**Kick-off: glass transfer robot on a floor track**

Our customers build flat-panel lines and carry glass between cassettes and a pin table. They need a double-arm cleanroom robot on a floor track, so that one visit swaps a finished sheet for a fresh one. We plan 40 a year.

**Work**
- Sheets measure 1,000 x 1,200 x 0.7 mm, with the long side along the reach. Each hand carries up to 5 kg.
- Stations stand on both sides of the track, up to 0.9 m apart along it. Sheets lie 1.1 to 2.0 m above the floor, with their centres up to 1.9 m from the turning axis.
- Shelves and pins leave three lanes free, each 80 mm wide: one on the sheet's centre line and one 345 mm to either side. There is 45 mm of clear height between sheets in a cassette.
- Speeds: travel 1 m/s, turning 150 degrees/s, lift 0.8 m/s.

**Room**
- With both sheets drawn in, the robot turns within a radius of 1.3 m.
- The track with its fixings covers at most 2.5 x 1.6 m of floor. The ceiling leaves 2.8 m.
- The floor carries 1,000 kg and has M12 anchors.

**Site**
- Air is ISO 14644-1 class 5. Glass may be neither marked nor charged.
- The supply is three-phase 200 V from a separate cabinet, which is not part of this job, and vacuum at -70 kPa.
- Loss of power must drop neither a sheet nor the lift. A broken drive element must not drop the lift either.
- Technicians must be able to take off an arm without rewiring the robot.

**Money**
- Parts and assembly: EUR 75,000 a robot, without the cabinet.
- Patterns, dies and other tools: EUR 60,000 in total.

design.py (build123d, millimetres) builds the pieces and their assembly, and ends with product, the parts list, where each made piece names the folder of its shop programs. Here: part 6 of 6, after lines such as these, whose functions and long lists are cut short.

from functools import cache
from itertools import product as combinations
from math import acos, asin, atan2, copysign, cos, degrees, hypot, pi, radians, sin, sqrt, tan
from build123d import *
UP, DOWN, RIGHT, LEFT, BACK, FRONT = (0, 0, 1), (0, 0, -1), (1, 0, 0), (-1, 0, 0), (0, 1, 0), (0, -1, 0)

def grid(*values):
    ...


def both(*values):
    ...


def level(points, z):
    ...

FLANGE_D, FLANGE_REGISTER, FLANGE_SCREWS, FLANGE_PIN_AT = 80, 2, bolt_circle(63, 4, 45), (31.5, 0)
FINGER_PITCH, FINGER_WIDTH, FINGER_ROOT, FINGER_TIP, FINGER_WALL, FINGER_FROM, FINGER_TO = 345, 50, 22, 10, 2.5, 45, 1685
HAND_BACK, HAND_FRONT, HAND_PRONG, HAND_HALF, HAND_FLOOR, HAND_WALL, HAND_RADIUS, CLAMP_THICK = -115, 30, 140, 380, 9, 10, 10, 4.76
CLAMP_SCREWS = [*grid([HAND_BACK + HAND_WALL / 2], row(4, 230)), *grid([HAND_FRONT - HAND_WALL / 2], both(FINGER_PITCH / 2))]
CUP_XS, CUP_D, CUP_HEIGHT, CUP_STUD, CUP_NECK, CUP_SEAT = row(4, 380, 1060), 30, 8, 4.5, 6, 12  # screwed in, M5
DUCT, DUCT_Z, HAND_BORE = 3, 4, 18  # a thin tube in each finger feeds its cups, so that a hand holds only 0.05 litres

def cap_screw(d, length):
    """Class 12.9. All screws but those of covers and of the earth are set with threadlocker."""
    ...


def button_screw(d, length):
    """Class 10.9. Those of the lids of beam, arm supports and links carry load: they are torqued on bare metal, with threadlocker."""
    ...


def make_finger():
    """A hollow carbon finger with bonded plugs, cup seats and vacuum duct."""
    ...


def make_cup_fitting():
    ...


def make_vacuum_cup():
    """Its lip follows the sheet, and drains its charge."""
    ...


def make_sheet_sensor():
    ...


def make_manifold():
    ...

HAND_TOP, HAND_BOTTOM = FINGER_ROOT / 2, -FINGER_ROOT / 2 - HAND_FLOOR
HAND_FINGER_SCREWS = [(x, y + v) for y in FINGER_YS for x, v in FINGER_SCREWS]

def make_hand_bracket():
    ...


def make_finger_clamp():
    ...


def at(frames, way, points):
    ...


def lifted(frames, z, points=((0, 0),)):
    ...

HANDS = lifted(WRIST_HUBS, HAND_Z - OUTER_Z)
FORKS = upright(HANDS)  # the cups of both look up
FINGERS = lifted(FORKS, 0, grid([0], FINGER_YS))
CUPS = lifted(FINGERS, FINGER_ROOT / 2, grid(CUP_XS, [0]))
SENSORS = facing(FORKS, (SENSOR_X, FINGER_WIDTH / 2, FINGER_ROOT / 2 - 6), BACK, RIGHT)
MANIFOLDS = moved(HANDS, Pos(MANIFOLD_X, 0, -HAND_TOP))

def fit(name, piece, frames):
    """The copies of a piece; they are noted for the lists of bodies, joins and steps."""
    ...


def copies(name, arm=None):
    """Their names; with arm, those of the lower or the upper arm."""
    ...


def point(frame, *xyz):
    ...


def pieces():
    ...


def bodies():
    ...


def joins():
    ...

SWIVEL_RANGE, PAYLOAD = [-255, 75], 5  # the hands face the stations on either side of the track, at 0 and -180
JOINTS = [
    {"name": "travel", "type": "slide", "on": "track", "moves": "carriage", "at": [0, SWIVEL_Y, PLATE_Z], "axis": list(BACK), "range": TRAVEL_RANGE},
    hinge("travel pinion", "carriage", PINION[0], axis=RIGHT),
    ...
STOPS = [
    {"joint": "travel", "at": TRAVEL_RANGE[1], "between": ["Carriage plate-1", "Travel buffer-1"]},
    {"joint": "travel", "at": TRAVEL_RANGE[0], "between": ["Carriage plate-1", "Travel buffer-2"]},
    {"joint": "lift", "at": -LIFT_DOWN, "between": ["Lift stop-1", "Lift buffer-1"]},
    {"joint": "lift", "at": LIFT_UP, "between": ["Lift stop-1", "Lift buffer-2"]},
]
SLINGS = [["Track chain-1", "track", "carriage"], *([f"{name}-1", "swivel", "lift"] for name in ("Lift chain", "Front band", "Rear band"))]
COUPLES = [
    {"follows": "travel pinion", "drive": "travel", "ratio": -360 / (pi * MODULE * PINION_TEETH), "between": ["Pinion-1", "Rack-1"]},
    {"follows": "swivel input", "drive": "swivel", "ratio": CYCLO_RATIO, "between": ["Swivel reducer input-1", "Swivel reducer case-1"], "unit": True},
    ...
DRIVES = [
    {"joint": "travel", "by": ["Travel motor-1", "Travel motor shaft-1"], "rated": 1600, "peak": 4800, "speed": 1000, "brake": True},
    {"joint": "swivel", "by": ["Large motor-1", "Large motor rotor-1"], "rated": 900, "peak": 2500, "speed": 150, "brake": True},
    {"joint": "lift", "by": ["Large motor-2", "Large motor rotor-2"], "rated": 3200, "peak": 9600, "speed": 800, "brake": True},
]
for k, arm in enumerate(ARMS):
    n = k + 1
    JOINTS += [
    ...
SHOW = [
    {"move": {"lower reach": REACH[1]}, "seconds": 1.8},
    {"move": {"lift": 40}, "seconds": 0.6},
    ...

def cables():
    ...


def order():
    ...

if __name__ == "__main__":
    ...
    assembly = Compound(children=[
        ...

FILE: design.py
        *fit("Hand bracket", make_hand_bracket(), HANDS),  # Hand bracket
        *fit("Hand screw", cap_screw(6, 20), at(HANDS, UP, level(FLANGE_SCREWS, -HAND_TOP))),  # Hand screw
        *fit("Vacuum manifold", make_manifold(), MANIFOLDS),  # Vacuum manifold
        *fit("Manifold screw", cap_screw(4, 20), at(MANIFOLDS, UP, grid([-4], both(12), [12]))),  # Manifold screw
        *fit("Finger", make_finger(), FINGERS),  # Finger
        *fit("Cup fitting", make_cup_fitting(), CUPS),  # Cup fitting
        *fit("Vacuum cup", make_vacuum_cup(), CUPS),  # Vacuum cup
        *fit("Sheet sensor", make_sheet_sensor(), SENSORS),  # Sheet sensor
        *fit("Sensor screw", cap_screw(3, 12), at(SENSORS, UP, grid(both(9), [0], [8]))),  # Sensor screw
        *fit("Finger clamp", make_finger_clamp(), lifted(HANDS, HAND_TOP)),  # Finger clamp
        *fit("Finger screw", cap_screw(5, 35), at(HANDS, UP, level(HAND_FINGER_SCREWS, HAND_TOP + CLAMP_THICK))),  # Finger screw
        *fit("Finger clamp screw", button_screw(4, 12), at(HANDS, UP, level(CLAMP_SCREWS, HAND_TOP + CLAMP_THICK))),  # Finger clamp screw
    ])

    product = {
        "name": "Double-arm cleanroom robot for glass sheets, on a floor track",
        "yearly": 40,
        "pieces": pieces(),
        "bodies": bodies(),
        "joins": joins(),
        "joints": JOINTS,
        "stops": STOPS,
        "slings": SLINGS,
        "couples": COUPLES,
        "drives": DRIVES,
        "tools": [{"on": f"Finger-{3 * k + 2}", "at": point(fork, sum(CUP_XS) / len(CUP_XS), 0, FINGER_ROOT / 2 + CUP_HEIGHT), "payload_kg": PAYLOAD} for k, fork in enumerate(FORKS)],
        "cables": cables(),
        "order": order(),
        "show": SHOW,
        "stands": False,
        "mounted": copies("Anchor bracket") + copies("Levelling foot"),  # the site's M12 anchors hold the brackets; the feet only stand on the floor
        "spec": {
            "grams": 880000,
            "volts": 200,
            "flows": [{"of": "air", "bar": -0.7, "in": point(finger, CUP_XS[0], 0, FINGER_ROOT / 2 + 1), "out": point(finger, FINGER_FROM + 2, 0, DUCT_Z), "bore": 2.5} for finger in FINGERS[1::3]],
        },
    }
